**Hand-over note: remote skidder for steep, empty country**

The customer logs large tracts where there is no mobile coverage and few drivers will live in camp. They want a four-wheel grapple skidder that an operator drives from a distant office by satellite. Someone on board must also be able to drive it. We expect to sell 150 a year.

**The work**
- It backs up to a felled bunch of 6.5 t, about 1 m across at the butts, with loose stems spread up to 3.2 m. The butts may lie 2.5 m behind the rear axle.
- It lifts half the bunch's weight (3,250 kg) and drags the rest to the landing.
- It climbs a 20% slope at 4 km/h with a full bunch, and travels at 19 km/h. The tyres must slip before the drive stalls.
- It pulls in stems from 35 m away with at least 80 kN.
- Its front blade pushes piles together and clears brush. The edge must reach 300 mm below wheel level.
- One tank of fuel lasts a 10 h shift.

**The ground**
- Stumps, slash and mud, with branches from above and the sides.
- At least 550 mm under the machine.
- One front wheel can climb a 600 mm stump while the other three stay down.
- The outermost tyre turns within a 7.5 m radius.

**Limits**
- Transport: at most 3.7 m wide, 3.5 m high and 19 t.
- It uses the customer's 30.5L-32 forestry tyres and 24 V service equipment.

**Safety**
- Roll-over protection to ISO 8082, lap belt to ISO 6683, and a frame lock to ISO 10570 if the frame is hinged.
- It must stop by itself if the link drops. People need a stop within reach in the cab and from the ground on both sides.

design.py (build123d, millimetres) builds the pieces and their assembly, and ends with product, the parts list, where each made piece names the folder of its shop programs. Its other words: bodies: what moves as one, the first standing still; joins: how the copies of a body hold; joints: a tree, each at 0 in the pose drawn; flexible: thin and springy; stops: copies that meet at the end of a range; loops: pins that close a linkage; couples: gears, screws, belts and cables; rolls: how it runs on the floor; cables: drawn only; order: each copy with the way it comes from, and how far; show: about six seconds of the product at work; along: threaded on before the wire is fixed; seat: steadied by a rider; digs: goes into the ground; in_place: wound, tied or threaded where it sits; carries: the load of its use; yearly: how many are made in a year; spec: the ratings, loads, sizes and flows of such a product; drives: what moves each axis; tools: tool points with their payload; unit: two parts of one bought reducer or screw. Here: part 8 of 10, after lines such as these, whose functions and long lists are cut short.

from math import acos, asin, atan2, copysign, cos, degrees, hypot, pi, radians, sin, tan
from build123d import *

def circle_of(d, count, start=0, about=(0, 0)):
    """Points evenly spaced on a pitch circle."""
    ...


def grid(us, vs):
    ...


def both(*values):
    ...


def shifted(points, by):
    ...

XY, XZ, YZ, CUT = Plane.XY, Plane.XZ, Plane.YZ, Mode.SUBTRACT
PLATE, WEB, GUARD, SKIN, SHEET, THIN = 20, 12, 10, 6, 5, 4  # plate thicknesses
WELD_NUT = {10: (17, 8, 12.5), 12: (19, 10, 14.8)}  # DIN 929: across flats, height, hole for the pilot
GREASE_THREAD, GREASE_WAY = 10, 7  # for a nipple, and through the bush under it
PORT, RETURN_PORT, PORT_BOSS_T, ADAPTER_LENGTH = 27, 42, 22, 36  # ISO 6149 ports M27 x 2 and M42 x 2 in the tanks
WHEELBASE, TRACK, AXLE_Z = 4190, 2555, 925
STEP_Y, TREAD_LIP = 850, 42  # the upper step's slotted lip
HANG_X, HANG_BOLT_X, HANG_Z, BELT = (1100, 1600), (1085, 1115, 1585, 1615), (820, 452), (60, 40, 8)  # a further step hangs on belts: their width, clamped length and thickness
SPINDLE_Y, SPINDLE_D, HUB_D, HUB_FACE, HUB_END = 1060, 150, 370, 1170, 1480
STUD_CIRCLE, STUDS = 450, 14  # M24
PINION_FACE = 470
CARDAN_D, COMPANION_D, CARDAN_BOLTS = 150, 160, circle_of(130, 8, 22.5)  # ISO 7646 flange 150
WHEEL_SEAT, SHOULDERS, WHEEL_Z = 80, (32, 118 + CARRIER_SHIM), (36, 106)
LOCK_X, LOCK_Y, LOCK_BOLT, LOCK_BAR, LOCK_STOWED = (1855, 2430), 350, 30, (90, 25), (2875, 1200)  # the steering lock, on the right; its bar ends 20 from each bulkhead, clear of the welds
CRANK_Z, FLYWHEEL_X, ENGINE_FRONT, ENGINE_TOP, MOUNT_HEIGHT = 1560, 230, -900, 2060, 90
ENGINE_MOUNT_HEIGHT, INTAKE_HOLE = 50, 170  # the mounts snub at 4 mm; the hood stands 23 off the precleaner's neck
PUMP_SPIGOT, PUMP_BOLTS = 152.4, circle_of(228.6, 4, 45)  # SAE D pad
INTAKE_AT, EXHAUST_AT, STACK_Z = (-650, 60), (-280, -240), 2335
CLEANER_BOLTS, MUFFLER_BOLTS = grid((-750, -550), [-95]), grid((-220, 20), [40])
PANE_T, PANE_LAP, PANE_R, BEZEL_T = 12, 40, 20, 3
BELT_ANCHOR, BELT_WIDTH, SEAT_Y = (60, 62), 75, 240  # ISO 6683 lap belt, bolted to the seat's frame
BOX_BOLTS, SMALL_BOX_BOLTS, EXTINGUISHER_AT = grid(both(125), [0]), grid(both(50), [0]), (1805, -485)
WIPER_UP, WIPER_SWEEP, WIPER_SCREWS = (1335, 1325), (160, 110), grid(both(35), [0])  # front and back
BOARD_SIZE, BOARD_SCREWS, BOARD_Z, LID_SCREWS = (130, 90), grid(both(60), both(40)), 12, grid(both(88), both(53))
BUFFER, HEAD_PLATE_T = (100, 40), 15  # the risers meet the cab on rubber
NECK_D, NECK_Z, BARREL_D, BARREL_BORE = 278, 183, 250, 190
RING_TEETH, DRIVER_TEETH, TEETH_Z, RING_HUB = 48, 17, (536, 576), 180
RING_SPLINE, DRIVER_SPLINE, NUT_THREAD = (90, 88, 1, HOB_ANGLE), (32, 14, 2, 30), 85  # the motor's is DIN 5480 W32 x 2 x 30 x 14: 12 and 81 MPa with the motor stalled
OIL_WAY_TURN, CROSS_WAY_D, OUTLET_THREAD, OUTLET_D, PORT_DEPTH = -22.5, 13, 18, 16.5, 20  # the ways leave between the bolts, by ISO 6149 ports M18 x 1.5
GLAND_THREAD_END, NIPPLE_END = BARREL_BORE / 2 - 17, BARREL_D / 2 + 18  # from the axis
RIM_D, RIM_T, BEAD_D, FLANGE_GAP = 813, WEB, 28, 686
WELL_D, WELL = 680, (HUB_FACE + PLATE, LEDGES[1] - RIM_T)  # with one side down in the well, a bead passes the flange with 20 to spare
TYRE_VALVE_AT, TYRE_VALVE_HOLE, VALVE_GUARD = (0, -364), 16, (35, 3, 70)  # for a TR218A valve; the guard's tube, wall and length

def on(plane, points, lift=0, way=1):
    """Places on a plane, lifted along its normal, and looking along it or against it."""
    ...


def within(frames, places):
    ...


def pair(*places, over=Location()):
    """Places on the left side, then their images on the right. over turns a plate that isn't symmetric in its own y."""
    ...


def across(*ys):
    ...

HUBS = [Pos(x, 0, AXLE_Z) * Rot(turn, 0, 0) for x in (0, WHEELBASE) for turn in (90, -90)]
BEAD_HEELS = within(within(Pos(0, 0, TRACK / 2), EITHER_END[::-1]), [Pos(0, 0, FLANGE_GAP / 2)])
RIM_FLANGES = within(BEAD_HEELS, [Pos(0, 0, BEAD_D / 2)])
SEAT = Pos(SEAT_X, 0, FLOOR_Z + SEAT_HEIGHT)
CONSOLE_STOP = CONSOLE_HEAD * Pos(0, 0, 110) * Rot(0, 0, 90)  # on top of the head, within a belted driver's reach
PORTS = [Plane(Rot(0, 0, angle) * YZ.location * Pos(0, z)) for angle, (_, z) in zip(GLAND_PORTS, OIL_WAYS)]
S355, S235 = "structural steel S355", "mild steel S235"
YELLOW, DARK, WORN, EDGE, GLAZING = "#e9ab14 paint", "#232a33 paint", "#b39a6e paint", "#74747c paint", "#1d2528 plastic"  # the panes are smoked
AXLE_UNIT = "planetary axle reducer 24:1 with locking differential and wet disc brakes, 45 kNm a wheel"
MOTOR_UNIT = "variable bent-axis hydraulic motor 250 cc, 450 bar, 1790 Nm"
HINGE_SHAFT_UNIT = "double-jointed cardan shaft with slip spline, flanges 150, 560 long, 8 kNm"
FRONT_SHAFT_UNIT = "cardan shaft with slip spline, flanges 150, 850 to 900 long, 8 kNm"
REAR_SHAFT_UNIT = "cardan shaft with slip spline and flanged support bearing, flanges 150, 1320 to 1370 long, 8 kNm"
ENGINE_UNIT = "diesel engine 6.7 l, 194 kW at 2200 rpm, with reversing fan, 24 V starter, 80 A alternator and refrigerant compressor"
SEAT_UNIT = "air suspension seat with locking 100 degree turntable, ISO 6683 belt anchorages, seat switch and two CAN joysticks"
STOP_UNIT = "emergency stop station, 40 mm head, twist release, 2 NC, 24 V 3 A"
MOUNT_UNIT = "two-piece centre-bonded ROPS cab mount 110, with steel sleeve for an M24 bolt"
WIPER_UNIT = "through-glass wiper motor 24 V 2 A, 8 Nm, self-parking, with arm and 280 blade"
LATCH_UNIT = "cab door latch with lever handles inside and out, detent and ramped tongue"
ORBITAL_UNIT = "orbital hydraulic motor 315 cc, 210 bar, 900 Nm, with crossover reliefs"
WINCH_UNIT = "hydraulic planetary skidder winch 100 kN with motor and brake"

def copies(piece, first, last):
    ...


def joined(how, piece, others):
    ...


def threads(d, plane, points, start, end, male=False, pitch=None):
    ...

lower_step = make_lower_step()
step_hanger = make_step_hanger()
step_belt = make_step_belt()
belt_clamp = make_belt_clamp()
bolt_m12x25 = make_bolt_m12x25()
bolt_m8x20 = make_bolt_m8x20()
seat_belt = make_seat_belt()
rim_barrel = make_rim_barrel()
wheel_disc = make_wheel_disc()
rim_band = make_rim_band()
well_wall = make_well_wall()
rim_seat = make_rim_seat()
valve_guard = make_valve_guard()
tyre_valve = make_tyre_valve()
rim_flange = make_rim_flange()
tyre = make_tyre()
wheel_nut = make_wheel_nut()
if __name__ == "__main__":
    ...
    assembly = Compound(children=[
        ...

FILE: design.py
        HUBS[1] * Pos(0, 0, WELL[1]) * well_wall,  # Well wall-2
        *[place * rim_seat for place in within(HUBS[1], BEAD_HEELS)],  # Rim seat
        HUBS[1] * Pos(*TYRE_VALVE_AT, WELL[1] + RIM_T) * valve_guard,  # Valve guard-2
        HUBS[1] * Pos(*TYRE_VALVE_AT, WELL[1]) * tyre_valve,  # Tyre valve-2
        *[place * rim_flange for place in within(HUBS[1], RIM_FLANGES)],  # Rim flange
        Pos((HUBS[1] * Pos(0, 0, TRACK / 2)).position) * tyre,  # Tyre-2
        *[place * wheel_nut for place in within(HUBS[1], on(XY, circle_of(STUD_CIRCLE, STUDS), HUB_FACE + PLATE))],  # Wheel nut
        HUBS[2] * rim_barrel,  # Rim barrel-3
        HUBS[2] * Pos(0, 0, HUB_FACE) * wheel_disc,  # Wheel disc-3
        HUBS[2] * rim_band,  # Rim band-3
        HUBS[2] * Pos(0, 0, WELL[1]) * well_wall,  # Well wall-3
        *[place * rim_seat for place in within(HUBS[2], BEAD_HEELS)],  # Rim seat
        HUBS[2] * Pos(*TYRE_VALVE_AT, WELL[1] + RIM_T) * valve_guard,  # Valve guard-3
        HUBS[2] * Pos(*TYRE_VALVE_AT, WELL[1]) * tyre_valve,  # Tyre valve-3
        *[place * rim_flange for place in within(HUBS[2], RIM_FLANGES)],  # Rim flange
        Pos((HUBS[2] * Pos(0, 0, TRACK / 2)).position) * tyre,  # Tyre-3
        *[place * wheel_nut for place in within(HUBS[2], on(XY, circle_of(STUD_CIRCLE, STUDS), HUB_FACE + PLATE))],  # Wheel nut
        HUBS[3] * rim_barrel,  # Rim barrel-4
        HUBS[3] * Pos(0, 0, HUB_FACE) * wheel_disc,  # Wheel disc-4
        HUBS[3] * rim_band,  # Rim band-4
        HUBS[3] * Pos(0, 0, WELL[1]) * well_wall,  # Well wall-4
        *[place * rim_seat for place in within(HUBS[3], BEAD_HEELS)],  # Rim seat
        HUBS[3] * Pos(*TYRE_VALVE_AT, WELL[1] + RIM_T) * valve_guard,  # Valve guard-4
        HUBS[3] * Pos(*TYRE_VALVE_AT, WELL[1]) * tyre_valve,  # Tyre valve-4
        *[place * rim_flange for place in within(HUBS[3], RIM_FLANGES)],  # Rim flange
        Pos((HUBS[3] * Pos(0, 0, TRACK / 2)).position) * tyre,  # Tyre-4
        *[place * wheel_nut for place in within(HUBS[3], on(XY, circle_of(STUD_CIRCLE, STUDS), HUB_FACE + PLATE))],  # Wheel nut
        SEAT * seat_belt,  # Seat belt-1
        *[place * bolt_m12x25 for place in within(SEAT, pair(*on(XZ, [BELT_ANCHOR], SEAT_Y + THIN)))],  # Bolt M12x25
        *[place * step_hanger for place in across(STEP_Y - 4)],  # Step hanger
        *[place * lower_step for place in on(XY, grid([sum(HANG_X) / 2], both(STEP_Y - 4)), HANG_Z[1] + BELT[1] / 2)],  # Lower step
        *[place * step_belt for place in [Pos(x, y, 0) for y in both(STEP_Y + BELT[2] / 2) for x in HANG_X]],  # Step belt
        *[place * belt_clamp for place in [Pos(x, y, z) for y in both(STEP_Y + BELT[2] + THIN / 2) for z in HANG_Z for x in HANG_X]],  # Belt clamp
        *[place * bolt_m8x20 for place in pair(*on(XZ, grid(HANG_BOLT_X, HANG_Z[:1]) + grid(HANG_BOLT_X, HANG_Z[1:]), STEP_Y + BELT[2] + THIN))],  # Bolt M8x20
    ])

product = {
    "name": "Teleoperated grapple skidder",
    "yearly": 150,
    "pieces": {
        "Front frame side": {"folder": "front_frame_side", "material": S355, "finish": YELLOW},
        "Cradle beam": {"folder": "cradle_beam", "material": S355, "finish": YELLOW},
        "Chin plate": {"folder": "chin_plate", "material": S355, "finish": YELLOW},
        "Front bulkhead": {"folder": "front_bulkhead", "material": S355, "finish": YELLOW},
        "Case bracket": {"folder": "case_bracket", "material": S355, "finish": YELLOW},
        "Valve tray": {"folder": "valve_tray", "material": S355, "finish": YELLOW},
        "Rock stop": {"folder": "rock_stop", "material": S355, "finish": YELLOW},
        "Belly rail": {"folder": "belly_rail", "material": S355, "finish": YELLOW},
        "Outrigger web": {"folder": "outrigger_web", "material": S355, "finish": YELLOW},
        "Outrigger plate": {"folder": "outrigger_plate", "material": S355, "finish": YELLOW},
        "Pin collar": {"folder": "pin_collar", "material": S355, "finish": YELLOW},
        "Eye boss": {"folder": "eye_boss", "material": S355, "finish": YELLOW},
        "Front deck": {"folder": "front_deck", "material": S355, "finish": YELLOW},
        "Hinge fork plate": {"folder": "hinge_fork_plate", "material": S355, "finish": YELLOW},
        "Flag block": {"folder": "flag_block", "material": S355, "finish": YELLOW},
        "Steering stop": {"folder": "steering_stop", "material": S355, "finish": YELLOW},
        "Steering eye lug": {"folder": "steering_eye_lug", "material": S355, "finish": YELLOW},
        "Step box wrapper": {"folder": "step_box_wrapper", "material": S235, "finish": YELLOW},
        "Battery shelf": {"folder": "battery_shelf", "material": S235, "finish": YELLOW},
        "Battery tray": {"folder": "battery_tray", "material": S235, "finish": YELLOW},
        "Step box face": {"folder": "step_box_face", "material": S235, "finish": YELLOW},
        "Lower step": {"folder": "lower_step", "material": S235, "finish": YELLOW},
        "Step hanger": {"folder": "step_hanger", "material": S235, "finish": YELLOW},
        "Step belt": {"bought": "fabric-reinforced rubber belting 60 x 8, 408 long, punched", "material": "rubber NR", "finish": "black rubber", "grams": 220},
        "Belt clamp": {"folder": "belt_clamp", "material": S235, "finish": "zinc steel"},
        "Upper step": {"folder": "upper_step", "material": S355, "finish": YELLOW},
        "Cab skirt": {"folder": "cab_skirt", "material": S235, "finish": YELLOW},
        "Hose guide": {"folder": "hose_guide", "material": S355, "finish": YELLOW},
        "Grommet": {"bought": "flanged rubber cable grommet for a 70 mm hole", "material": "rubber EPDM", "finish": "black rubber", "grams": 30},
        "Pillow block": {"folder": "pillow_block", "material": S355, "finish": YELLOW},
        "Trunnion bush": {"folder": "trunnion_bush", "material": "phosphor bronze", "finish": "bronze"},
        "Grease nipple": {"bought": "grease nipple M10x1, DIN 71412 A, straight", "material": "steel", "finish": "zinc steel", "grams": 6, "threads": threads(GREASE_THREAD, XY, [(0, 0)], -5.5, 0, male=True, pitch=1)},
        "Front axle housing": {"bought": AXLE_UNIT, "material": "ductile iron", "finish": YELLOW, "grams": 640000},
        "Bevel pinion": {"bought": AXLE_UNIT, "material": "steel", "finish": "steel", "grams": 14000, "threads": threads(12, YZ, CARDAN_BOLTS, PINION_FACE, PINION_FACE - 20)},
        "Differential": {"bought": AXLE_UNIT, "material": "steel", "finish": "steel", "grams": 70000},
        "Half shaft": {"bought": AXLE_UNIT, "material": "steel", "finish": "steel", "grams": 30000},
        "Wheel hub": {"bought": AXLE_UNIT, "material": "ductile iron", "finish": YELLOW, "grams": 165000, "threads": threads(24, XY, circle_of(STUD_CIRCLE, STUDS), HUB_FACE, HUB_FACE + 50, male=True)},
        "Planet": {"bought": AXLE_UNIT, "material": "steel", "finish": "steel", "grams": 3500},
        "Hub bearing": {"bought": AXLE_UNIT, "material": "steel", "finish": "ground steel", "grams": 7000},
        "Face seal": {"bought": AXLE_UNIT, "material": "steel", "finish": "black rubber", "grams": 1500},
        "Ring gear": {"bought": AXLE_UNIT, "material": "steel", "finish": "steel", "grams": 32000},
        "Wet brake pack": {"bought": AXLE_UNIT, "material": "steel", "finish": "blackened steel", "grams": 8000},
        "Bolt M24x100": {"bought": "ISO4017 M24x100"},
        "Output shaft": {"folder": "output_shaft", "material": "alloy steel 42CrMo4", "finish": "steel"},
        "Wheel key": {"bought": "parallel key DIN6885 A 22 x 14 x 63, steel C45", "material": "steel C45", "finish": "steel", "grams": 140},
        "Output wheel": {"folder": "output_wheel", "material": "alloy steel 42CrMo4", "finish": "steel"},
        "Bearing cone 30214": {"bought": "taper roller bearing 30214, 70 x 125 x 26.25", "material": "bearing steel 100Cr6", "finish": "ground steel", "grams": 850},
        "Bearing carrier": {"folder": "bearing_carrier", "material": S355, "finish": YELLOW},
        "Bearing cup 30214": {"bought": "taper roller bearing 30214, 70 x 125 x 26.25", "material": "bearing steel 100Cr6", "finish": "ground steel", "grams": 420},
        "Lip seal 70": {"bought": "rotary shaft seal 70 x 100 x 10, NBR", "material": "rubber NBR", "finish": "black rubber", "grams": 60},
        "Carrier seal": {"bought": "ORING 145x3"},
        "Carrier shim": {"bought": "laminated steel shim 198 x 152 x 1, peeled in steps of 0.05", "material": "steel", "finish": "steel", "grams": 100},
        "Drive motor": {"bought": MOTOR_UNIT, "material": "cast iron", "finish": "dark grey paint", "grams": 80000},
        "Drive motor shaft": {"bought": MOTOR_UNIT, "material": "steel", "finish": "steel", "grams": 3600, "threads": threads(12, XY, [(0, 0)], WHEEL_Z[1] + 2, WHEEL_Z[1] - 24)},
        "Motor pinion": {"folder": "motor_pinion", "material": "alloy steel 42CrMo4", "finish": "steel"},
        "End washer": {"folder": "end_washer", "material": S235, "finish": "zinc steel"},
        "Bolt M12x20": {"bought": "ISO4017 M12x20"},
        "Case front plate": {"folder": "case_front_plate", "material": S355, "finish": YELLOW},
        "Bolt M10x30": {"bought": "ISO4017 M10x30"},
        "Case dowel": {"bought": "hardened dowel pin ISO 8734 14 x 150", "material": "steel", "finish": "ground steel", "grams": 180},
        "Case ring": {"folder": "case_ring", "material": S355, "finish": YELLOW},
        "Case cover": {"folder": "case_cover", "material": S355, "finish": YELLOW},
        "Bolt M16x150": {"bought": "ISO4017 M16x150"},
        "Bolt M20x45": {"bought": "ISO4017 M20x45"},
        "Oil plug": {"bought": "hexagon screw plug M20 with sealing ring", "material": "steel", "finish": "zinc steel", "grams": 80, "threads": threads(20, XY, [(0, 0)], 0, -20, male=True)},
        "Breather plug": {"bought": "filler plug M20 with breather valve and sealing ring", "material": "steel", "finish": "zinc steel", "grams": 100, "threads": threads(20, XY, [(0, 0)], 0, -20, male=True)},
        "Speed pickup": {"bought": "Hall speed pickup M16, 24 V", "material": "stainless steel 304", "finish": "black plastic", "grams": 100, "threads": threads(16, XY, [(0, 0)], 0, -39, male=True)},
        "Parking brake disc": {"folder": "parking_brake_disc", "material": "alloy steel 42CrMo4", "finish": "steel"},
        "Parking brake caliper": {"bought": "spring-applied, oil-released disc brake caliper with 24 V release valve", "material": "ductile iron", "finish": "dark grey paint", "grams": 14000},
        "Bolt M16x40": {"bought": "ISO4017 M16x40"},
        "Bolt M16x50": {"bought": "ISO4017 M16x50"},
        "Bolt M16x80": {"bought": "ISO4017 M16x80"},
        "Companion flange": {"folder": "companion_flange", "material": "alloy steel 42CrMo4", "finish": "steel"},
        "Flange retainer": {"folder": "flange_retainer", "material": S355, "finish": "zinc steel"},
        "Front cardan shaft": {"bought": FRONT_SHAFT_UNIT, "material": "steel", "finish": "black paint", "grams": 22000},
        "Front slip yoke": {"bought": FRONT_SHAFT_UNIT, "material": "steel", "finish": "black paint", "grams": 12000},
        "Bolt M12x30": {"bought": "ISO4017 M12x30"},
        "Valve bank": {"bought": "load-sensing valve bank, 8 sections with 240 bar port reliefs, 210 bar, 180 l/min, 24 V solenoids", "material": "cast iron", "finish": "dark grey paint", "grams": 62000},
        "Bolt M10x25": {"bought": "ISO4017 M10x25"},
        "Oil filter": {"bought": "spin-on hydraulic filter, 7 micron, with head", "material": "steel", "finish": "black paint", "grams": 6000},
        "Brake accumulator": {"bought": "diaphragm accumulator 2 l, 210 bar, on a block with charging valve, 24 V proportional brake valve, two 24 V differential-lock valves and pressure sensor", "material": "steel", "finish": "black paint", "grams": 14000},
        "Rear bulkhead": {"folder": "rear_bulkhead", "material": S355, "finish": YELLOW},
        "Rear frame side": {"folder": "rear_frame_side", "material": S355, "finish": YELLOW},
        "Cross plate": {"folder": "cross_plate", "material": S355, "finish": YELLOW},
        "Keel": {"folder": "keel", "material": S355, "finish": YELLOW},
        "Keel gusset": {"folder": "keel_gusset", "material": S355, "finish": YELLOW},
        "Steering base lug": {"folder": "steering_base_lug", "material": S355, "finish": YELLOW},
        "Foot rib": {"folder": "foot_rib", "material": S355, "finish": YELLOW},
        "Boom cylinder lug": {"folder": "boom_cylinder_lug", "material": S355, "finish": YELLOW},
        "Butt plate": {"folder": "butt_plate", "material": S355, "finish": YELLOW},
        "Axle pad": {"folder": "axle_pad", "material": S355, "finish": YELLOW},
        "Bottom chord": {"folder": "bottom_chord", "material": S355, "finish": YELLOW},
        "Rear deck": {"folder": "rear_deck", "material": S355, "finish": YELLOW},
        "Arch cylinder lug": {"folder": "arch_cylinder_lug", "material": S355, "finish": YELLOW},
        "Hinge tongue": {"folder": "hinge_tongue", "material": S355, "finish": YELLOW},
        "Hinge housing": {"folder": "hinge_housing", "material": S355, "finish": YELLOW},
        "Lock lug": {"folder": "lock_lug", "material": S355, "finish": YELLOW},
        "Lock bar": {"folder": "lock_bar", "material": S355, "finish": "#c0281e paint"},
        "Lock bolt": {"bought": "hexagon bolt ISO 8676 M30 x 2 x 55, 10.9", "material": "steel", "finish": "zinc steel", "grams": 540, "threads": threads(LOCK_BOLT, XY, [(0, 0)], 0, -55, male=True)},
        "Bearing cup 30220": {"bought": "taper roller bearing 30220, 100 x 180 x 37", "material": "bearing steel 100Cr6", "finish": "ground steel", "grams": 1204},
        "Bearing cone 30220": {"bought": "taper roller bearing 30220, 100 x 180 x 37", "material": "bearing steel 100Cr6", "finish": "ground steel", "grams": 2446},
        "Lip seal 120": {"bought": "rotary shaft seal 120 x 180 x 12, NBR", "material": "rubber NBR", "finish": "black rubber", "grams": 190},
        "Rear cardan shaft": {"bought": REAR_SHAFT_UNIT, "material": "steel", "finish": "black paint", "grams": 34000, "threads": threads(12, XY, CARDAN_BOLTS, 0, 20)},
        "Rear slip yoke": {"bought": REAR_SHAFT_UNIT, "material": "steel", "finish": "black paint", "grams": 12000},
        "Support bearing": {"bought": REAR_SHAFT_UNIT, "material": "cast iron", "finish": "dark grey paint", "grams": 7000},
        "Rear axle housing": {"bought": AXLE_UNIT, "material": "ductile iron", "finish": YELLOW, "grams": 660000},
        "Bolt M24x75": {"bought": "ISO4017 M24x75"},
        "Steering barrel": {"bought": "hydraulic cylinder 83/50 x 500, eye ends for 50 mm pins, 210 bar", "material": "steel", "finish": YELLOW, "grams": 27000},
        "Steering rod": {"bought": "hydraulic cylinder 83/50 x 500, eye ends for 50 mm pins, 210 bar", "material": "steel", "finish": "chrome", "grams": 14000},
        "Cylinder pin": {"folder": "cylinder_pin", "material": "alloy steel 42CrMo4", "finish": "ground steel"},
        "Plain cylinder pin": {"folder": "plain_cylinder_pin", "material": "alloy steel 42CrMo4", "finish": "ground steel"},
        "Small keeper": {"folder": "small_keeper", "material": S355, "finish": YELLOW},
        "Bolt M12x25": {"bought": "ISO4017 M12x25"},
        "Hinge sleeve": {"folder": "hinge_sleeve", "material": "alloy steel 42CrMo4", "finish": "steel"},
        "Hinge pin": {"folder": "hinge_pin", "material": "alloy steel 42CrMo4", "finish": "steel"},
        "Hinge shim": {"bought": "laminated steel shim 98 x 2, peeled in steps of 0.05", "material": "steel", "finish": "steel", "grams": 100},
        "Hinge cap": {"folder": "hinge_cap", "material": S355, "finish": YELLOW},
        "Height shim": {"folder": "height_shim", "material": S235, "finish": "zinc steel"},
        "Thrust cap": {"folder": "thrust_cap", "material": S355, "finish": YELLOW},
        "Flange yoke": {"bought": HINGE_SHAFT_UNIT, "material": "steel", "finish": "black paint", "grams": 2200},
        "Cardan cross": {"bought": HINGE_SHAFT_UNIT, "material": "steel", "finish": "steel", "grams": 1200},
        "Slip sleeve": {"bought": HINGE_SHAFT_UNIT, "material": "steel", "finish": "black paint", "grams": 6000},
        "Slip spline": {"bought": HINGE_SHAFT_UNIT, "material": "steel", "finish": "black paint", "grams": 5000},
        "Angle magnet": {"bought": "MAGNET 20x3", "material": "NdFeB", "finish": "nickel", "grams": 10},
        "Angle sensor arm": {"folder": "angle_sensor_arm", "material": "stainless steel 304", "finish": "stainless steel"},
        "Steering angle sensor": {"bought": "touchless absolute angle sensor, 24 V, CAN", "material": "PBT-GF30", "finish": "black plastic", "grams": 60},
        "Bolt M6x12": {"bought": "ISO4017 M6x12"},
        "Fuel tank lid": {"folder": "fuel_tank_lid", "material": S235, "finish": YELLOW},
        "Filler boss": {"folder": "filler_boss", "material": S235, "finish": YELLOW},
        "Fuel tank side": {"folder": "fuel_tank_side", "material": S235, "finish": YELLOW},
        "Fuel tank tunnel": {"folder": "fuel_tank_tunnel", "material": S235, "finish": YELLOW},
        "Port boss": {"folder": "port_boss", "material": S235, "finish": YELLOW},
        "Hose adapter": {"bought": "straight adapter M27 x 2 ISO 6149 to O-ring face seal", "material": "steel", "finish": "zinc steel", "grams": 125, "threads": threads(PORT, XY, [(0, 0)], 0, -16, male=True)},
        "Port plug": {"bought": "hexagon plug M27 x 2 ISO 6149 with O-ring", "material": "steel", "finish": "zinc steel", "grams": 135, "threads": threads(PORT, XY, [(0, 0)], 0, -16, male=True)},
        "Fuel tank end": {"folder": "fuel_tank_end", "material": S235, "finish": YELLOW},
        "Fuel filler": {"bought": "flanged tank filler with gasket, breather cap, strainer, level sender, return port and 660 mm suction tube", "material": "steel", "finish": "black paint", "grams": 1100},
        "Bolt M6x16": {"bought": "ISO4017 M6x16"},
        "Rear belly pan": {"folder": "rear_belly_pan", "material": S355, "finish": YELLOW},
        "Bolt M16x30": {"bought": "ISO4017 M16x30"},
        "Rubber mount": {"bought": "interlocked conical rubber mount 90 x 50, snubbed at 4 mm all round, M16 stud and M16 thread", "material": "rubber NR", "finish": "black rubber", "grams": 900, "threads": threads(16, XY, [(0, 0)], 0, -20, male=True) + threads(16, XY, [(0, 0)], ENGINE_MOUNT_HEIGHT, ENGINE_MOUNT_HEIGHT - 26)},
        "Cab mount": {"bought": MOUNT_UNIT, "material": "rubber NR", "finish": "black rubber", "grams": 1700},
        "Rebound cushion": {"bought": MOUNT_UNIT, "material": "rubber NR", "finish": "black rubber", "grams": 280},
        "Mount washer": {"folder": "mount_washer", "material": S355, "finish": "zinc steel"},
        "Bolt M24x200": {"bought": "ISO4017 M24x200"},
        "Lock nut M24": {"bought": "ISO7040 M24"},
        "Engine": {"bought": ENGINE_UNIT, "material": "cast iron", "finish": "dark grey paint", "grams": 560000, "threads": threads(20, YZ, shifted(PUMP_BOLTS, (0, CRANK_Z)), FLYWHEEL_X, FLYWHEEL_X - 35) + threads(10, XY, CLEANER_BOLTS + MUFFLER_BOLTS, ENGINE_TOP, ENGINE_TOP - 22)},

        "Fan": {"bought": ENGINE_UNIT, "material": "PA6-GF30", "finish": "black plastic", "grams": 12000},
        "Pump stack": {"bought": "piston pump 180 cc 450 bar with work pump 80 cc and gear pump, common 63 inlet, SAE D, 24 V controls", "material": "cast iron", "finish": "dark grey paint", "grams": 165000},
        "Bolt M20x50": {"bought": "ISO4017 M20x50"},
        "Air cleaner": {"bought": "two-stage air cleaner 240 with bracket", "material": "PP-GF30", "finish": "black plastic", "grams": 9000},
        "Muffler": {"bought": "exhaust muffler with catalyst 250 x 560", "material": "stainless steel 304", "finish": "stainless steel", "grams": 34000, "threads": threads(10, XY, circle_of(116, 2, 90, EXHAUST_AT), STACK_Z - ENGINE_TOP, STACK_Z - ENGINE_TOP - 20)},
        "Cooler pack": {"bought": "side-by-side radiator, oil cooler and charge-air cooler with condenser, drier and fan shroud", "material": "aluminium 3003-H14", "finish": "black paint", "grams": 125000},
        "Oil tank floor": {"folder": "oil_tank_floor", "material": S235, "finish": YELLOW},
        "Return boss": {"folder": "return_boss", "material": S235, "finish": YELLOW},
        "Return adapter": {"bought": "straight adapter M42 x 2 ISO 6149 to O-ring face seal", "material": "steel", "finish": "zinc steel", "grams": 370, "threads": threads(RETURN_PORT, XY, [(0, 0)], 0, -16, male=True)},
        "Oil diffuser": {"folder": "oil_diffuser", "material": S235, "finish": "steel"},
        "Oil weir": {"folder": "oil_weir", "material": S235, "finish": "steel"},
        "Suction pad": {"folder": "suction_pad", "material": S235, "finish": YELLOW},
        "Suction valve": {"bought": "lockable suction shut-off angle valve, SAE 2 1/2 inch flange with O-ring, 63 hose tail", "material": "cast iron", "finish": "black paint", "grams": 1900},
        "Oil tank top": {"folder": "oil_tank_top", "material": S235, "finish": YELLOW},
        "Oil tank leg": {"folder": "oil_tank_leg", "material": S235, "finish": YELLOW},
        "Oil tank rib": {"folder": "oil_tank_rib", "material": S235, "finish": YELLOW},
        "Oil filler": {"bought": "flanged tank filler with gasket, breather cap, strainer, and level and temperature sender", "material": "steel", "finish": "black paint", "grams": 700},
        "Battery": {"bought": "lead-acid battery 12 V 100 Ah, group 31, with terminal boots and terminal fuse 300 A", "material": "lead and PP", "finish": "black plastic", "grams": 28000},
        "Battery strap": {"folder": "battery_strap", "material": S235, "finish": DARK},
        "Strap pad": {"folder": "strap_pad", "material": "rubber EPDM", "finish": "black rubber"},
        "Bolt M8x20": {"bought": "ISO4017 M8x20"},
        "Battery isolator": {"bought": "battery disconnect contactor 24 V 250 A, worked by the key switch, with a 70 A fused outlet", "material": "PBT-GF30", "finish": "black plastic", "grams": 900},
        "Bolt M8x16": {"bought": "ISO4017 M8x16"},
        "Step box cover": {"folder": "step_box_cover", "material": S235, "finish": YELLOW},
        "Bolt M8x12": {"bought": "ISO4017 M8x12"},
        "Belly door": {"folder": "belly_door", "material": S355, "finish": YELLOW},
        "Cab floor": {"folder": "cab_floor", "material": S355, "finish": YELLOW},
        "Front post": {"folder": "front_post", "material": S355, "finish": YELLOW},
        "Rear post": {"folder": "rear_post", "material": S355, "finish": YELLOW},
        "Roof bow": {"folder": "roof_bow", "material": S355, "finish": YELLOW},
        "Left cab side": {"folder": "left_cab_side", "material": S235, "finish": YELLOW},
        "Right cab side": {"folder": "right_cab_side", "material": S235, "finish": YELLOW},
        "Cab front wall": {"folder": "cab_front_wall", "material": S235, "finish": YELLOW},
        "Cab back wall": {"folder": "cab_back_wall", "material": S235, "finish": YELLOW},
        "Cab ceiling": {"folder": "cab_ceiling", "material": S355, "finish": YELLOW},
        "Roof side": {"folder": "roof_side", "material": S235, "finish": YELLOW},
        "Roof front": {"folder": "roof_front", "material": S235, "finish": YELLOW},
        "Weld nut M10": {"bought": "hexagon weld nut DIN 929 M10", "material": "steel", "finish": "steel", "grams": 10, "threads": threads(10, XY, [(0, 0)], -1, WELD_NUT[10][1])},
        "Roof back": {"folder": "roof_back", "material": S235, "finish": YELLOW},
        "Roof plate": {"folder": "roof_plate", "material": S355, "finish": YELLOW},
        "Roof pad": {"folder": "roof_pad", "material": S355, "finish": YELLOW},
        "Buffer doubler": {"folder": "buffer_doubler", "material": S355, "finish": YELLOW},
        "Cab hinge lug": {"folder": "cab_hinge_lug", "material": S235, "finish": YELLOW},
        "Handrail": {"folder": "handrail", "material": S355, "finish": YELLOW},
        "Gateway box": {"bought": "flanged die-cast box 190 x 120 x 55, IP66, with cable grommets", "material": "aluminium A380", "finish": "grey paint", "grams": 600, "threads": threads(3, XY, BOARD_SCREWS, BOARD_Z, 3) + threads(4, XY, LID_SCREWS, 55, 43)},
        "Gateway board": {"folder": "gateway_board", "material": "FR4", "finish": "green plastic"},
        "Screw M3x8": {"bought": "ISO4762 M3x8"},
        "Gateway lid": {"folder": "gateway_lid", "material": "aluminium 5052-H32", "finish": "aluminium"},
        "Screw M4x12": {"bought": "ISO4762 M4x12"},
        "Floor grommet": {"bought": "flanged rubber membrane cable entry, IP65, for a 70 x 300 opening", "material": "rubber EPDM", "finish": "black rubber", "grams": 50},
        "Computer": {"bought": "sealed vehicle computer 24 V 150 W with PoE switch, radio modem and CAN", "material": "aluminium 6063-T6", "finish": "blackened steel", "grams": 4500},
        "Machine controller": {"bought": "mobile hydraulics controller 24 V 50 A with fuse block, 32 solenoid outputs, CAN", "material": "aluminium A380", "finish": "grey paint", "grams": 2200},
        "Converter": {"bought": "isolated, fused DC converter 24 V to 24 V 500 W", "material": "aluminium 6063-T6", "finish": "aluminium", "grams": 1800},
        "Inertial sensor": {"bought": "six-axis inertial sensor 24 V, CAN", "material": "PBT-GF30", "finish": "black plastic", "grams": 200},
        "Extinguisher": {"bought": "powder fire extinguisher 2 kg in its floor bracket", "material": "steel", "finish": "red paint", "grams": 4000},
        "Seat base": {"bought": SEAT_UNIT, "material": "steel", "finish": "black rubber", "grams": 28000},
        "Seat": {"bought": SEAT_UNIT, "material": "steel and foam", "finish": "dark grey fabric", "grams": 32000, "threads": threads(12, XZ, [BELT_ANCHOR], SEAT_Y, SEAT_Y - 26) + threads(12, XZ, [BELT_ANCHOR], -SEAT_Y, 26 - SEAT_Y)},
        "Seat belt": {"bought": "retractable lap belt 75 wide to ISO 6683, with buckle and anchor plates", "material": "steel and polyester", "finish": "black plastic", "grams": 1300},
        "Console": {"bought": "operator console 24 V with colour display, key switch, remote mode toggle, electronic pedals and two M6 inserts on its head", "material": "ABS", "finish": "dark grey plastic", "grams": 16000, "threads": threads(6, Plane(CONSOLE_STOP), SMALL_BOX_BOLTS, 0, -12)},
        "Bolt M10x20": {"bought": "ISO4017 M10x20"},
        "Stop station": {"bought": STOP_UNIT, "material": "PC", "finish": "yellow plastic", "grams": 200},
        "Stop button": {"bought": STOP_UNIT, "material": "PA6", "finish": "red plastic", "grams": 20},
        "Stop receiver": {"bought": "safety radio stop receiver 24 V, two NC contacts that open on command or on loss of signal", "material": "PC", "finish": "yellow plastic", "grams": 250},
        "Air conditioner": {"bought": "wall-mounted cab heater and evaporator unit 7 kW, with pressurising blower 24 V 10 A and fresh-air filters", "material": "steel", "finish": "black paint", "grams": 16000},
        "Aircon cover": {"folder": "aircon_cover", "material": S235, "finish": YELLOW},
        "Aircon lid": {"folder": "aircon_lid", "material": S235, "finish": YELLOW},
        "Wiper motor": {"bought": WIPER_UNIT, "material": "zinc", "finish": "black paint", "grams": 1100, "threads": threads(6, XY, WIPER_SCREWS, -PANE_T, -PANE_T - 16)},
        "Wiper arm": {"bought": WIPER_UNIT, "material": "steel", "finish": "black paint", "grams": 250},
        "Windscreen gasket": {"folder": "windscreen_gasket", "material": "foam", "finish": "black rubber"},
        "Back gasket": {"folder": "back_gasket", "material": "foam", "finish": "black rubber"},
        "Quarter gasket": {"folder": "quarter_gasket", "material": "foam", "finish": "black rubber"},
        "Pane spacer": {"bought": "steel spacer sleeve 10 x 6.4 x 16", "material": "steel", "finish": "zinc steel", "grams": 6},
        "Windscreen": {"bought": "hard-coated polycarbonate pane 12 mm, cut to size, front", "material": "PC", "finish": GLAZING},
        "Windscreen bezel": {"folder": "windscreen_bezel", "material": S235, "finish": DARK},
        "Bolt M6x25": {"bought": "ISO4017 M6x25"},
        "Back pane": {"bought": "hard-coated polycarbonate pane 12 mm, cut to size, back", "material": "PC", "finish": GLAZING},
        "Back bezel": {"folder": "back_bezel", "material": S235, "finish": DARK},
        "Quarter pane": {"bought": "hard-coated polycarbonate pane 12 mm, cut to size, quarter", "material": "PC", "finish": GLAZING},
        "Quarter bezel": {"folder": "quarter_bezel", "material": S235, "finish": DARK},
        "Camera": {"bought": "flush wide-angle camera with microphone, PoE 5 W, IP69K, M12 socket", "material": "aluminium 6061-T6", "finish": YELLOW, "grams": 200},
        "Work lamp": {"bought": "flush twin LED work lamp 24 V 40 W", "material": "aluminium A380", "finish": YELLOW, "grams": 900},
        "Beacon": {"bought": "flush amber beacon with reverse alarm 24 V 15 W", "material": "PC", "finish": "dark grey plastic", "grams": 600},
        "Lidar": {"bought": "solid-state lidar 24 V 15 W, M12 Ethernet", "material": "aluminium A380", "finish": YELLOW, "grams": 800},
        "Satellite antenna": {"bought": "flat satellite terminal 24 V 110 W, 575 x 511", "material": "ASA", "finish": "#e6d9b8 plastic", "grams": 6000},
        "GPS receiver": {"bought": "GNSS smart antenna 24 V 3 W", "material": "ASA", "finish": "dark grey plastic", "grams": 500},
        "Door": {"folder": "door", "material": S235, "finish": YELLOW},
        "Door hinge lug": {"folder": "door_hinge_lug", "material": S235, "finish": YELLOW},
        "Door seal": {"folder": "door_seal", "material": "foam", "finish": "black rubber"},
        "Bolt M12x50": {"bought": "ISO4017 M12x50"},
        "Lock nut M12": {"bought": "ISO7040 M12"},
        "Latch body": {"bought": LATCH_UNIT, "material": "zinc", "finish": "black plastic", "grams": 300},
        "Latch handle": {"bought": LATCH_UNIT, "material": "zinc", "finish": "black plastic", "grams": 300},
        "Latch tongue": {"bought": LATCH_UNIT, "material": "steel", "finish": "zinc steel", "grams": 400},
        "Door gasket": {"folder": "door_gasket", "material": "foam", "finish": "black rubber"},
        "Door pane": {"bought": "hard-coated polycarbonate pane 12 mm, cut to size, door", "material": "PC", "finish": GLAZING},
        "Door screen": {"folder": "door_screen", "material": S235, "finish": DARK},
        "Left cowl": {"folder": "left_cowl", "material": S235, "finish": YELLOW},
        "Right cowl": {"folder": "right_cowl", "material": S235, "finish": YELLOW},
        "Nose front": {"folder": "nose_front", "material": S235, "finish": YELLOW},
        "Left nose side": {"folder": "left_nose_side", "material": S235, "finish": YELLOW},
        "Right nose side": {"folder": "right_nose_side", "material": S235, "finish": YELLOW},
        "Nose top": {"folder": "nose_top", "material": S235, "finish": YELLOW},
        "Cooler baffle": {"folder": "cooler_baffle", "material": S235, "finish": YELLOW},
        "Weld nut M12": {"bought": "hexagon weld nut DIN 929 M12", "material": "steel", "finish": "steel", "grams": 14, "threads": threads(12, XY, [(0, 0)], -1, WELD_NUT[12][1])},
        "Grille": {"folder": "grille", "material": S235, "finish": DARK},
        "Left hood frame": {"folder": "left_hood_frame", "material": S235, "finish": DARK},
        "Right hood frame": {"folder": "right_hood_frame", "material": S235, "finish": DARK},
        "Hood top": {"folder": "hood_top", "material": S235, "finish": DARK},
        "Front engine door": {"folder": "front_engine_door", "material": S235, "finish": DARK},
        "Rear engine door": {"folder": "rear_engine_door", "material": S235, "finish": DARK},
        "Engine door lug": {"folder": "engine_door_lug", "material": S235, "finish": DARK},
        "Hood hinge lug": {"folder": "hood_hinge_lug", "material": S235, "finish": DARK},
        "Front engine panel": {"folder": "front_engine_panel", "material": S235, "finish": DARK},
        "Rear engine panel": {"folder": "rear_engine_panel", "material": S235, "finish": DARK},
        "Engine door seal": {"folder": "engine_door_seal", "material": "foam", "finish": "black rubber"},
        "Latch gasket": {"bought": "fibre gasket 1 mm for the door latch's flange", "material": "fibre", "finish": "black plastic", "grams": 8},
        "Precleaner": {"bought": "engine air precleaner 280 with band clamp for a 110 pipe", "material": "steel", "finish": DARK, "grams": 3000},
        "Exhaust flange": {"folder": "exhaust_flange", "material": S235, "finish": DARK},
        "Exhaust pipe": {"folder": "exhaust_pipe", "material": S235, "finish": DARK},
        "Riser foot": {"folder": "riser_foot", "material": S235, "finish": DARK},
        "Limb riser": {"folder": "limb_riser", "material": S235, "finish": DARK},
        "Riser head plate": {"folder": "riser_head_plate", "material": S235, "finish": DARK},
        "Riser buffer": {"bought": "interlocked fail-safe rubber mount 100 x 40, M16 stud and M16 thread", "material": "rubber NR", "finish": "black rubber", "grams": 800, "threads": threads(16, XY, [(0, 0)], -BUFFER[1], -BUFFER[1] - 20, male=True) + threads(16, XY, [(0, 0)], 0, -16)},
        "Mouldboard": {"folder": "mouldboard", "material": S355, "finish": WORN},
        "Blade diaphragm": {"folder": "blade_diaphragm", "material": S355, "finish": YELLOW},
        "Blade box": {"folder": "blade_box", "material": S355, "finish": YELLOW},
        "Blade end plate": {"folder": "blade_end_plate", "material": S355, "finish": YELLOW},
        "Cutting edge": {"folder": "cutting_edge", "material": "wear steel 450 HB", "finish": EDGE},
        "Blade rib": {"folder": "blade_rib", "material": S355, "finish": WORN},
        "Push arm side": {"folder": "push_arm_side", "material": S355, "finish": YELLOW},
        "Push arm top": {"folder": "push_arm_top", "material": S355, "finish": YELLOW},
        "Push arm bottom": {"folder": "push_arm_bottom", "material": S355, "finish": YELLOW},
        "Pivot boss": {"folder": "pivot_boss", "material": S355, "finish": YELLOW},
        "Blade cylinder lug": {"folder": "blade_cylinder_lug", "material": S355, "finish": YELLOW},
        "Blade horn": {"folder": "blade_horn", "material": S355, "finish": YELLOW},
        "Log deflector": {"folder": "log_deflector", "material": S355, "finish": YELLOW},
        "Pivot bush": {"folder": "pivot_bush", "material": "phosphor bronze", "finish": "bronze"},
        "Pin shim": {"bought": "pack of hardened steel shims 140 for an 80 pin, leaves of 0.5 and 1", "material": "steel", "finish": "steel", "grams": 280},
        "Blade barrel": {"bought": "hydraulic cylinder 90/56 x 380, eye ends for 50 mm pins, 210 bar", "material": "steel", "finish": YELLOW, "grams": 28000},
        "Blade rod": {"bought": "hydraulic cylinder 90/56 x 380, eye ends for 50 mm pins, 210 bar", "material": "steel", "finish": "chrome", "grams": 24000},
        "Long cylinder pin": {"folder": "long_cylinder_pin", "material": "alloy steel 42CrMo4", "finish": "ground steel"},
        "Main pin": {"folder": "main_pin", "material": "alloy steel 42CrMo4", "finish": "ground steel"},
        "Main keeper": {"folder": "main_keeper", "material": S355, "finish": YELLOW},
        "Arch face": {"folder": "arch_face", "material": S355, "finish": YELLOW},
        "Arch sill": {"folder": "arch_sill", "material": S355, "finish": YELLOW},
        "Arch bar": {"folder": "arch_bar", "material": S355, "finish": YELLOW},
        "Lower arch bar": {"folder": "lower_arch_bar", "material": S355, "finish": YELLOW},
        "Upper arch bar": {"folder": "upper_arch_bar", "material": S355, "finish": YELLOW},
        "Arch window rim": {"folder": "arch_window_rim", "material": S355, "finish": YELLOW},
        "Arch crossbar": {"folder": "arch_crossbar", "material": S355, "finish": YELLOW},
        "Arch lintel": {"folder": "arch_lintel", "material": S355, "finish": YELLOW},
        "Arch leg plate": {"folder": "arch_leg_plate", "material": S355, "finish": YELLOW},
        "Arch leg front": {"folder": "arch_leg_front", "material": S355, "finish": YELLOW},
        "Arch top plate": {"folder": "arch_top_plate", "material": S355, "finish": YELLOW},
        "Boom pivot lug": {"folder": "boom_pivot_lug", "material": S355, "finish": YELLOW},
        "Arch wing": {"folder": "arch_wing", "material": S355, "finish": YELLOW},
        "Fairlead plate": {"folder": "fairlead_plate", "material": S355, "finish": YELLOW},
        "Fairlead lug": {"folder": "fairlead_lug", "material": S355, "finish": YELLOW},
        "Fairlead roller": {"folder": "fairlead_roller", "material": "alloy steel 42CrMo4", "finish": "blackened steel"},
        "Roller bush": {"bought": "self-lubricating wrapped bronze bush 50 x 55 x 50, ISO 3547", "material": "phosphor bronze", "finish": "bronze", "grams": 175},
        "Fairlead keeper": {"folder": "fairlead_keeper", "material": S355, "finish": "zinc steel"},
        "Arch barrel": {"bought": "hydraulic cylinder 100/63 x 757, eye ends for 50 mm pins, 210 bar", "material": "steel", "finish": YELLOW, "grams": 40000},
        "Arch rod": {"bought": "hydraulic cylinder 100/63 x 757, eye ends for 50 mm pins, 210 bar", "material": "steel", "finish": "chrome", "grams": 30000},
        "Boom top plate": {"folder": "boom_top_plate", "material": S355, "finish": YELLOW},
        "Boom cheek": {"folder": "boom_cheek", "material": S355, "finish": YELLOW},
        "Boom heel plate": {"folder": "boom_heel_plate", "material": S355, "finish": YELLOW},
        "Left boom side": {"folder": "left_boom_side", "material": S355, "finish": YELLOW},
        "Right boom side": {"folder": "right_boom_side", "material": S355, "finish": YELLOW},
        "Boom bottom plate": {"folder": "boom_bottom_plate", "material": S355, "finish": YELLOW},
        "Rotator housing": {"folder": "rotator_housing", "material": S355, "finish": YELLOW},
        "Boom end plate": {"folder": "boom_end_plate", "material": S355, "finish": YELLOW},
        "Rotator shaft": {"folder": "rotator_shaft", "material": "alloy steel 42CrMo4", "finish": YELLOW},
        "Yoke flange": {"folder": "yoke_flange", "material": S355, "finish": YELLOW},
        "Swing saddle": {"folder": "swing_saddle", "material": S355, "finish": YELLOW},
        "Swing boss": {"folder": "swing_boss", "material": S355, "finish": YELLOW},
        "Rotary gland": {"bought": "two-way rotary oil gland for a 140 shaft, with seals, 250 bar", "material": "ductile iron", "finish": "steel", "grams": 8000, "threads": threads(20, PORTS[0], [(0, 0)], BARREL_BORE / 2, GLAND_THREAD_END) + threads(20, PORTS[1], [(0, 0)], BARREL_BORE / 2, GLAND_THREAD_END)},
        "Gland nipple": {"bought": "long hose nipple M20, O-ring face seal", "material": "steel", "finish": "zinc steel", "grams": 150, "threads": threads(20, XY, [(0, 0)], BARREL_BORE / 2 - 1, GLAND_THREAD_END + 2, male=True)},
        "Outlet elbow": {"bought": "adjustable elbow M18 x 1.5 ISO 6149 to O-ring face seal, 400 bar", "material": "steel", "finish": "zinc steel", "grams": 140, "threads": threads(OUTLET_THREAD, XY, [(0, 0)], 0, -14, male=True)},
        "Lip seal 180": {"bought": "rotary shaft seal 180 x 210 x 15, NBR", "material": "rubber NBR", "finish": "black rubber", "grams": 200},
        "Bearing cone 32028": {"bought": "taper roller bearing 32028 X, 140 x 210 x 45", "material": "bearing steel 100Cr6", "finish": "steel", "grams": 3550},
        "Bearing cup 32028": {"bought": "taper roller bearing 32028 X, 140 x 210 x 45", "material": "bearing steel 100Cr6", "finish": "steel", "grams": 1700},
        "Rotator motor": {"bought": ORBITAL_UNIT, "material": "cast iron", "finish": "black paint", "grams": 13300},
        "Rotator motor shaft": {"bought": ORBITAL_UNIT, "material": "steel", "finish": "steel", "grams": 700, "threads": threads(12, XY, [(0, 0)], TEETH_Z[1] - 1, TEETH_Z[1] - 27)},
        "Rotator wheel": {"folder": "rotator_wheel", "material": "alloy steel 42CrMo4", "finish": "steel"},
        "Rotator shim": {"bought": "laminated steel shim 90 x 136 x 1, peeled in steps of 0.05", "material": "steel", "finish": "steel", "grams": 60},
        "Rotator nut": {"bought": "slotted nut DIN 981 KM17, M85 x 2", "material": "steel", "finish": "steel", "grams": 450, "threads": threads(NUT_THREAD, XY, [(0, 0)], 0, 16)},
        "Tab washer": {"bought": "tab washer DIN 5406 MB17", "material": "steel", "finish": "steel", "grams": 53},
        "Rotator pinion": {"folder": "rotator_pinion", "material": "alloy steel 42CrMo4", "finish": "steel"},
        "Gear cover top": {"folder": "gear_cover_top", "material": S235, "finish": YELLOW},
        "Gear cover side": {"folder": "gear_cover_side", "material": S235, "finish": YELLOW},
        "Boom barrel": {"bought": "hydraulic cylinder 110/63 x 590, tube 125 outside, eye ends for 50 mm pins, 210 bar", "material": "steel", "finish": YELLOW, "grams": 36000},
        "Boom rod": {"bought": "hydraulic cylinder 110/63 x 590, tube 125 outside, eye ends for 50 mm pins, 210 bar", "material": "steel", "finish": "chrome", "grams": 32000},
        "Link plate": {"folder": "link_plate", "material": S355, "finish": YELLOW},
        "Link lug": {"folder": "link_lug", "material": S355, "finish": YELLOW},
        "Hose bush": {"folder": "hose_bush", "material": "acetal (POM)", "finish": "black plastic"},
        "Circlip": {"bought": "circlip DIN 471 60 x 2", "material": "spring steel", "finish": "blackened steel", "grams": 15, "flexible": True},
        "Friction disc": {"bought": "moulded friction disc 150 x 81 x 4", "material": "phenolic laminate", "finish": "dark grey plastic", "grams": 100},
        "Head top plate": {"folder": "head_top_plate", "material": S355, "finish": YELLOW},
        "Head face": {"folder": "head_face", "material": S355, "finish": YELLOW},
        "Head bottom plate": {"folder": "head_bottom_plate", "material": S355, "finish": YELLOW},
        "Head tie": {"folder": "head_tie", "material": S355, "finish": YELLOW},
        "Head boss": {"folder": "head_boss", "material": S355, "finish": YELLOW},
        "Tong side": {"folder": "tong_side", "material": S355, "finish": YELLOW},
        "Tong back": {"folder": "tong_back", "material": S355, "finish": YELLOW},
        "Tong throat": {"folder": "tong_throat", "material": S355, "finish": WORN},
        "Tong tip": {"folder": "tong_tip", "material": "wear steel 450 HB", "finish": EDGE},
        "Tong boss": {"folder": "tong_boss", "material": S355, "finish": YELLOW},
        "Tong barrel": {"bought": "hydraulic cylinder 110/63 x 420, cross tube for an 80 mm pin, eye for a 50 mm pin, 210 bar", "material": "steel", "finish": YELLOW, "grams": 42000},
        "Tong rod": {"bought": "hydraulic cylinder 110/63 x 420, cross tube for an 80 mm pin, eye for a 50 mm pin, 210 bar", "material": "steel", "finish": "chrome", "grams": 30000},
        "Tong pin": {"folder": "tong_pin", "material": "alloy steel 42CrMo4", "finish": "ground steel"},
        "Head hatch": {"folder": "head_hatch", "material": S235, "finish": YELLOW},
        "Swing pin": {"folder": "swing_pin", "material": "alloy steel 42CrMo4", "finish": "steel"},
        "Spring pin": {"bought": "slotted spring pin ISO 8752 20 x 140", "material": "spring steel", "finish": "blackened steel", "grams": 210},
        "Pressure plate": {"folder": "pressure_plate", "material": S235, "finish": "zinc steel"},
        "Disc spring": {"bought": "disc spring DIN 2093 C, 160 x 82 x 4.3, free height 9.9, 22 kN as fitted", "material": "spring steel", "finish": "blackened steel", "grams": 500},
        "Snubber shim": {"folder": "snubber_shim", "material": S235, "finish": "zinc steel"},
        "Snubber cap": {"folder": "snubber_cap", "material": S355, "finish": YELLOW},
        "Bolt M12x40": {"bought": "ISO4017 M12x40"},
        "Winch": {"bought": WINCH_UNIT, "material": "ductile iron", "finish": YELLOW, "grams": 330000},
        "Winch drum": {"bought": WINCH_UNIT, "material": "steel", "finish": YELLOW, "grams": 130000},
        "Winch rope": {"bought": "wire rope 19 mm x 45 m, 6 x 19 with steel core", "material": "steel", "finish": "steel", "grams": 66000},
        "Rim barrel": {"folder": "rim_barrel", "material": S355, "finish": YELLOW},
        "Wheel disc": {"folder": "wheel_disc", "material": S355, "finish": YELLOW},
        "Rim band": {"folder": "rim_band", "material": S355, "finish": YELLOW},
        "Well wall": {"folder": "well_wall", "material": S355, "finish": YELLOW},
        "Rim seat": {"folder": "rim_seat", "material": S355, "finish": YELLOW},
        "Valve guard": {"folder": "valve_guard", "material": S355, "finish": YELLOW},
        "Rim flange": {"folder": "rim_flange", "material": S355, "finish": YELLOW},
        "Tyre": {"bought": "forestry tyre 30.5L-32 LS-2, 20 ply, with tube", "material": "rubber NR", "finish": "black rubber", "grams": 480000},
        "Tyre valve": {"bought": "air and water valve TR218A, on the tyre's tube", "material": "rubber NR", "finish": "black rubber", "grams": 60},
        "Wheel nut": {"bought": "ISO4032 M24"},
    },
    "bodies": {
        "front": copies("Front frame side", 1, 2),
        "front axle": [
            "Front axle housing-1", *copies("Hub bearing", 1, 4), *copies("Face seal", 1, 2), *copies("Ring gear", 1, 2),
            *copies("Wet brake pack", 1, 2),
        ],
        "front shaft": [
            "Bevel pinion-1", "Output shaft-1", "Wheel key-1", "Output wheel-1", *copies("Bearing cone 30214", 1, 2),
            "Parking brake disc-1", *copies("Companion flange", 1, 2), "Front cardan shaft-1", *copies("Bolt M12x30", 1, 16),
            *copies("Flange retainer", 1, 2), *copies("Bolt M10x25", 1, 4),
            *copies("Bolt M12x30", 29, 36), "Flange yoke-1",
            "Front slip yoke-1",
        ],
        "front differential": ["Differential-1", *copies("Half shaft", 1, 2)],
        "front left wheel": [
            "Wheel hub-1", *copies("Planet", 1, 3), "Rim barrel-1", "Wheel disc-1", "Rim band-1", *copies("Rim flange", 1, 2), "Tyre-1",
            "Well wall-1", *copies("Rim seat", 1, 2), "Valve guard-1", "Tyre valve-1",
            *copies("Wheel nut", 1, 14),
        ],
        "front right wheel": [
            "Wheel hub-2", *copies("Planet", 4, 6), "Rim barrel-2", "Wheel disc-2", "Rim band-2", *copies("Rim flange", 3, 4), "Tyre-2",
            "Well wall-2", *copies("Rim seat", 3, 4), "Valve guard-2", "Tyre valve-2",
            *copies("Wheel nut", 15, 28),
        ],
        "left motor": ["Drive motor shaft-1", "Motor pinion-1", "End washer-1", "Bolt M12x20-1"],
        "right motor": ["Drive motor shaft-2", "Motor pinion-2", "End washer-2", "Bolt M12x20-2"],
        "rear": [
            "Rear bulkhead-1", *copies("Rear frame side", 1, 2), *copies("Cross plate", 1, 2), *copies("Keel", 1, 2), *copies("Keel gusset", 1, 2), *copies("Steering base lug", 1, 4),
            *copies("Grease nipple", 3, 4), "Lock lug-1", "Lock bar-1", *copies("Lock bolt", 1, 2), *copies("Port boss", 1, 4), *copies("Hose adapter", 1, 2), *copies("Port plug", 1, 2),
            *copies("Foot rib", 1, 2), *copies("Pin collar", 5, 8), *copies("Boom cylinder lug", 1, 4), "Butt plate-1", *copies("Axle pad", 1, 2),
            "Rear deck-1", *copies("Arch cylinder lug", 1, 4), *copies("Hinge tongue", 1, 2), *copies("Hinge housing", 1, 2), "Hose guide-2",
            *copies("Bearing cup 30220", 1, 4), *copies("Lip seal 120", 1, 4), "Support bearing-1", *copies("Bolt M12x30", 17, 20),
            "Rear axle housing-1", *copies("Hub bearing", 5, 8), *copies("Face seal", 3, 4), *copies("Ring gear", 3, 4), *copies("Wet brake pack", 3, 4),
            *copies("Bolt M24x75", 1, 8), *copies("Cylinder pin", 1, 2), *copies("Cylinder pin", 7, 8), *copies("Plain cylinder pin", 1, 2),
            *copies("Small keeper", 1, 2), *copies("Small keeper", 9, 10), *copies("Small keeper", 13, 14), *copies("Bolt M12x25", 1, 2),
            *copies("Bolt M12x25", 27, 30), *copies("Bolt M12x25", 37, 38), "Angle sensor arm-1", *copies("Bolt M12x20", 3, 10),
            "Steering angle sensor-1", *copies("Bolt M6x12", 1, 2), "Fuel tank lid-1", "Filler boss-1", *copies("Fuel tank side", 1, 2),
            "Fuel tank tunnel-1", *copies("Fuel tank end", 1, 2), "Fuel filler-1", *copies("Bolt M6x16", 1, 2), "Rear belly pan-1",
            *copies("Bolt M16x30", 1, 8), *copies("Main pin", 3, 4), *copies("Pin shim", 5, 8), *copies("Main keeper", 3, 4), "Winch-1", *copies("Bolt M20x45", 13, 18),
            *copies("Bottom chord", 1, 2),
        ],
        "rear shaft": ["Rear cardan shaft-1", "Bevel pinion-2", *copies("Bolt M12x30", 21, 28), *copies("Bolt M12x30", 37, 44), "Flange yoke-2", "Rear slip yoke-1"],
        "rear differential": ["Differential-2", *copies("Half shaft", 3, 4)],
        "rear left wheel": [
            "Wheel hub-3", *copies("Planet", 7, 9), "Rim barrel-3", "Wheel disc-3", "Rim band-3", *copies("Rim flange", 5, 6), "Tyre-3",
            "Well wall-3", *copies("Rim seat", 5, 6), "Valve guard-3", "Tyre valve-3",
            *copies("Wheel nut", 29, 42),
        ],
        "rear right wheel": [
            "Wheel hub-4", *copies("Planet", 10, 12), "Rim barrel-4", "Wheel disc-4", "Rim band-4", *copies("Rim flange", 7, 8), "Tyre-4",
            "Well wall-4", *copies("Rim seat", 7, 8), "Valve guard-4", "Tyre valve-4",
            *copies("Wheel nut", 43, 56),
        ],
        "left steering barrel": ["Steering barrel-1"],
        "right steering barrel": ["Steering barrel-2"],
        "left steering rod": ["Steering rod-1"],
        "right steering rod": ["Steering rod-2"],
        "front cross": ["Cardan cross-1"],
        "rear cross": ["Cardan cross-2"],
        "slip sleeve": ["Slip sleeve-1"],
        "slip spline": ["Slip spline-1"],
        "fan": ["Fan-1"],
        "seat": ["Seat-1", "Seat belt-1", *copies("Bolt M12x25", 47, 48)],
        "cab stop": ["Stop button-1"],
        "left stop": ["Stop button-2"],
        "right stop": ["Stop button-3"],
        "front wiper": ["Wiper arm-1"],
        "back wiper": ["Wiper arm-2"],
        "left door": [
            "Door-1", *copies("Door hinge lug", 1, 2), "Door seal-1", "Latch body-1", *copies("Bolt M6x12", 37, 38), "Door gasket-1",
            *copies("Pane spacer", 35, 42), "Door pane-1", "Door screen-1", *copies("Bolt M6x25", 39, 46),
        ],
        "left latch": ["Latch handle-1", "Latch tongue-1"],
        "right door": [
            "Door-2", *copies("Door hinge lug", 3, 4), "Door seal-2", "Latch body-2", *copies("Bolt M6x12", 39, 40), "Door gasket-2",
            *copies("Pane spacer", 43, 50), "Door pane-2", "Door screen-2", *copies("Bolt M6x25", 47, 54),
        ],
        "right latch": ["Latch handle-2", "Latch tongue-2"],
        "left front bay door": ["Front engine door-1", *copies("Engine door lug", 1, 2), "Engine door seal-1", "Latch gasket-1", "Latch body-3", *copies("Bolt M6x12", 41, 42)],
        "left front bay latch": ["Latch handle-3", "Latch tongue-3"],
        "left rear bay door": ["Rear engine door-1", *copies("Engine door lug", 3, 4), "Engine door seal-2", "Latch gasket-2", "Latch body-4", *copies("Bolt M6x12", 43, 44)],
        "left rear bay latch": ["Latch handle-4", "Latch tongue-4"],
        "right front bay door": ["Front engine door-2", *copies("Engine door lug", 5, 6), "Engine door seal-3", "Latch gasket-3", "Latch body-5", *copies("Bolt M6x12", 45, 46)],
        "right front bay latch": ["Latch handle-5", "Latch tongue-5"],
        "right rear bay door": ["Rear engine door-2", *copies("Engine door lug", 7, 8), "Engine door seal-4", "Latch gasket-4", "Latch body-6", *copies("Bolt M6x12", 47, 48)],
        "right rear bay latch": ["Latch handle-6", "Latch tongue-6"],
        "blade": [
            "Mouldboard-1", *copies("Blade diaphragm", 1, 4), "Blade box-1", *copies("Blade end plate", 1, 2), "Cutting edge-1",
            *copies("Blade rib", 1, 2), *copies("Push arm side", 1, 4), *copies("Push arm top", 1, 2), *copies("Push arm bottom", 1, 2),
            *copies("Pivot boss", 1, 2), *copies("Blade cylinder lug", 1, 4), *copies("Blade horn", 1, 2), *copies("Log deflector", 1, 2),
            *copies("Pivot bush", 1, 4), *copies("Grease nipple", 5, 6), *copies("Cylinder pin", 5, 6), *copies("Small keeper", 7, 8),
            *copies("Bolt M12x25", 21, 22),
        ],
        "left blade barrel": ["Blade barrel-1"],
        "right blade barrel": ["Blade barrel-2"],
        "left blade rod": ["Blade rod-1"],
        "right blade rod": ["Blade rod-2"],
        "arch": [
            "Arch face-1", "Arch sill-1", *copies("Arch bar", 1, 4), *copies("Arch crossbar", 1, 2), "Arch lintel-1", *copies("Arch leg plate", 1, 2),
            *copies("Pin collar", 9, 12), *copies("Lower arch bar", 1, 2), *copies("Upper arch bar", 1, 2), "Arch window rim-1", "Fairlead plate-1", *copies("Fairlead lug", 1, 4),
            *copies("Long cylinder pin", 3, 6), *copies("Fairlead keeper", 1, 2), *copies("Bolt M12x25", 23, 26), *copies("Bolt M12x40", 1, 6),
            *copies("Arch leg front", 1, 2), "Arch top plate-1", *copies("Boom pivot lug", 1, 4), *copies("Arch wing", 1, 2),
            *copies("Pivot boss", 3, 4), *copies("Hose guide", 3, 4), *copies("Pivot bush", 5, 8), *copies("Grease nipple", 7, 8),
            *copies("Cylinder pin", 9, 10), *copies("Small keeper", 11, 12), *copies("Bolt M12x25", 31, 32), *copies("Bolt M12x25", 39, 40),
            *copies("Main pin", 5, 6), *copies("Main keeper", 5, 6),
            *copies("Pin shim", 9, 12),
        ],
        "roller 1": ["Fairlead roller-1", *copies("Roller bush", 1, 2)],
        "roller 2": ["Fairlead roller-2", *copies("Roller bush", 3, 4)],
        "roller 3": ["Fairlead roller-3", *copies("Roller bush", 5, 6)],
        "roller 4": ["Fairlead roller-4", *copies("Roller bush", 7, 8)],
        "left arch barrel": ["Arch barrel-1"],
        "right arch barrel": ["Arch barrel-2"],
        "left arch rod": ["Arch rod-1"],
        "right arch rod": ["Arch rod-2"],
        "boom": [
            "Boom top plate-1", *copies("Boom cheek", 1, 4), "Boom heel plate-1", "Left boom side-1", "Right boom side-1", "Boom bottom plate-1",
            "Rotator housing-1", "Boom end plate-1", *copies("Pivot boss", 5, 6), *copies("Pivot bush", 9, 12), *copies("Grease nipple", 9, 10),
            "Rotary gland-1", *copies("Gland nipple", 1, 2), *copies("Bearing cup 32028", 1, 2), "Lip seal 180-1", "Rotator motor-1",
            "Lip seal 180-2", *copies("Grease nipple", 11, 12),
            *copies("Bolt M12x25", 33, 36), *copies("Bolt M12x25", 41, 42), "Gear cover top-1", *copies("Gear cover side", 1, 2),
            *copies("Bolt M12x20", 34, 37), *copies("Cylinder pin", 11, 12), *copies("Small keeper", 15, 16),
        ],
        "rotator": [
            "Rotator shaft-1", "Yoke flange-1", *copies("Swing saddle", 1, 2), "Swing boss-1", *copies("Bearing cone 32028", 1, 2),
            "Rotator wheel-1", "Rotator nut-1", "Swing pin-1", "Spring pin-1", "Pressure plate-1", "Disc spring-1", "Snubber shim-1", "Snubber cap-1",
            "Rotator shim-1", "Tab washer-1", *copies("Port plug", 4, 5), *copies("Outlet elbow", 1, 2), *copies("Bolt M20x50", 5, 12),
            *copies("Bolt M12x40", 7, 9),
        ],
        "rotator motor": ["Rotator motor shaft-1", "Rotator pinion-1", "End washer-3", "Bolt M12x20-33"],
        "left boom barrel": ["Boom barrel-1"],
        "right boom barrel": ["Boom barrel-2"],
        "left boom rod": ["Boom rod-1"],
        "right boom rod": ["Boom rod-2"],
        "link": [
            "Link plate-1", *copies("Link lug", 1, 4), *copies("Pivot bush", 13, 16), *copies("Grease nipple", 13, 16), *copies("Friction disc", 1, 4),
            *copies("Pin shim", 13, 14), *copies("Hose bush", 1, 2), *copies("Circlip", 1, 2),
        ],
        "head": [
            "Head top plate-1", *copies("Head face", 1, 2), "Head bottom plate-1", "Head tie-1", *copies("Pin collar", 13, 14),
            *copies("Head boss", 1, 4), *copies("Pin shim", 15, 18), *copies("Swing saddle", 3, 4), "Swing boss-2", *copies("Tong pin", 1, 2), *copies("Main keeper", 7, 8),
            *copies("Bolt M12x25", 43, 44), *copies("Head hatch", 1, 2), *copies("Bolt M12x20", 38, 45), "Swing pin-2", "Spring pin-2",
            "Pressure plate-2", "Disc spring-2", "Snubber shim-2", "Snubber cap-2", *copies("Bolt M12x40", 10, 12),
        ],
        "left tong": [
            *copies("Tong side", 1, 2), "Tong back-1", "Tong throat-1", "Tong tip-1", "Tong boss-1", *copies("Eye boss", 5, 6),
            *copies("Pivot bush", 17, 18), "Grease nipple-17", "Long cylinder pin-7", "Small keeper-17", "Bolt M12x25-45",
        ],
        "right tong": [
            *copies("Tong side", 3, 4), "Tong back-2", "Tong throat-2", "Tong tip-2", "Tong boss-2", *copies("Eye boss", 7, 8),
            *copies("Pivot bush", 19, 20), "Grease nipple-18", "Long cylinder pin-8", "Small keeper-18", "Bolt M12x25-46",
        ],
        "left tong barrel": ["Tong barrel-1"],
        "right tong barrel": ["Tong barrel-2"],
        "left tong rod": ["Tong rod-1"],
        "right tong rod": ["Tong rod-2"],
        "winch drum": ["Winch drum-1", "Winch rope-1"],
    },
    # All welds are MAG fillet or butt welds; their beads are not drawn
    "joins": [
        # Front frame
        *joined("weld", "Cradle beam-1", copies("Front frame side", 1, 2)),
        *joined("weld", "Cradle beam-2", copies("Front frame side", 1, 2)),
        *joined("weld", "Chin plate-1", copies("Front frame side", 1, 2)),
        *joined("weld", "Front bulkhead-1", copies("Front frame side", 1, 2)),
        ["Case bracket-1", "Front frame side-1", "weld"],
        ["Case bracket-2", "Front frame side-2", "weld"],
        *joined("weld", "Valve tray-1", copies("Front frame side", 1, 2)),
        *joined("weld", "Rock stop-1", ["Front frame side-1", *copies("Cradle beam", 1, 2)]),
        *joined("weld", "Rock stop-2", ["Front frame side-2", *copies("Cradle beam", 1, 2)]),
        *joined("weld", "Belly rail-1", ["Front frame side-1", "Front bulkhead-1"]),
        *joined("weld", "Belly rail-2", ["Front frame side-2", "Front bulkhead-1"]),
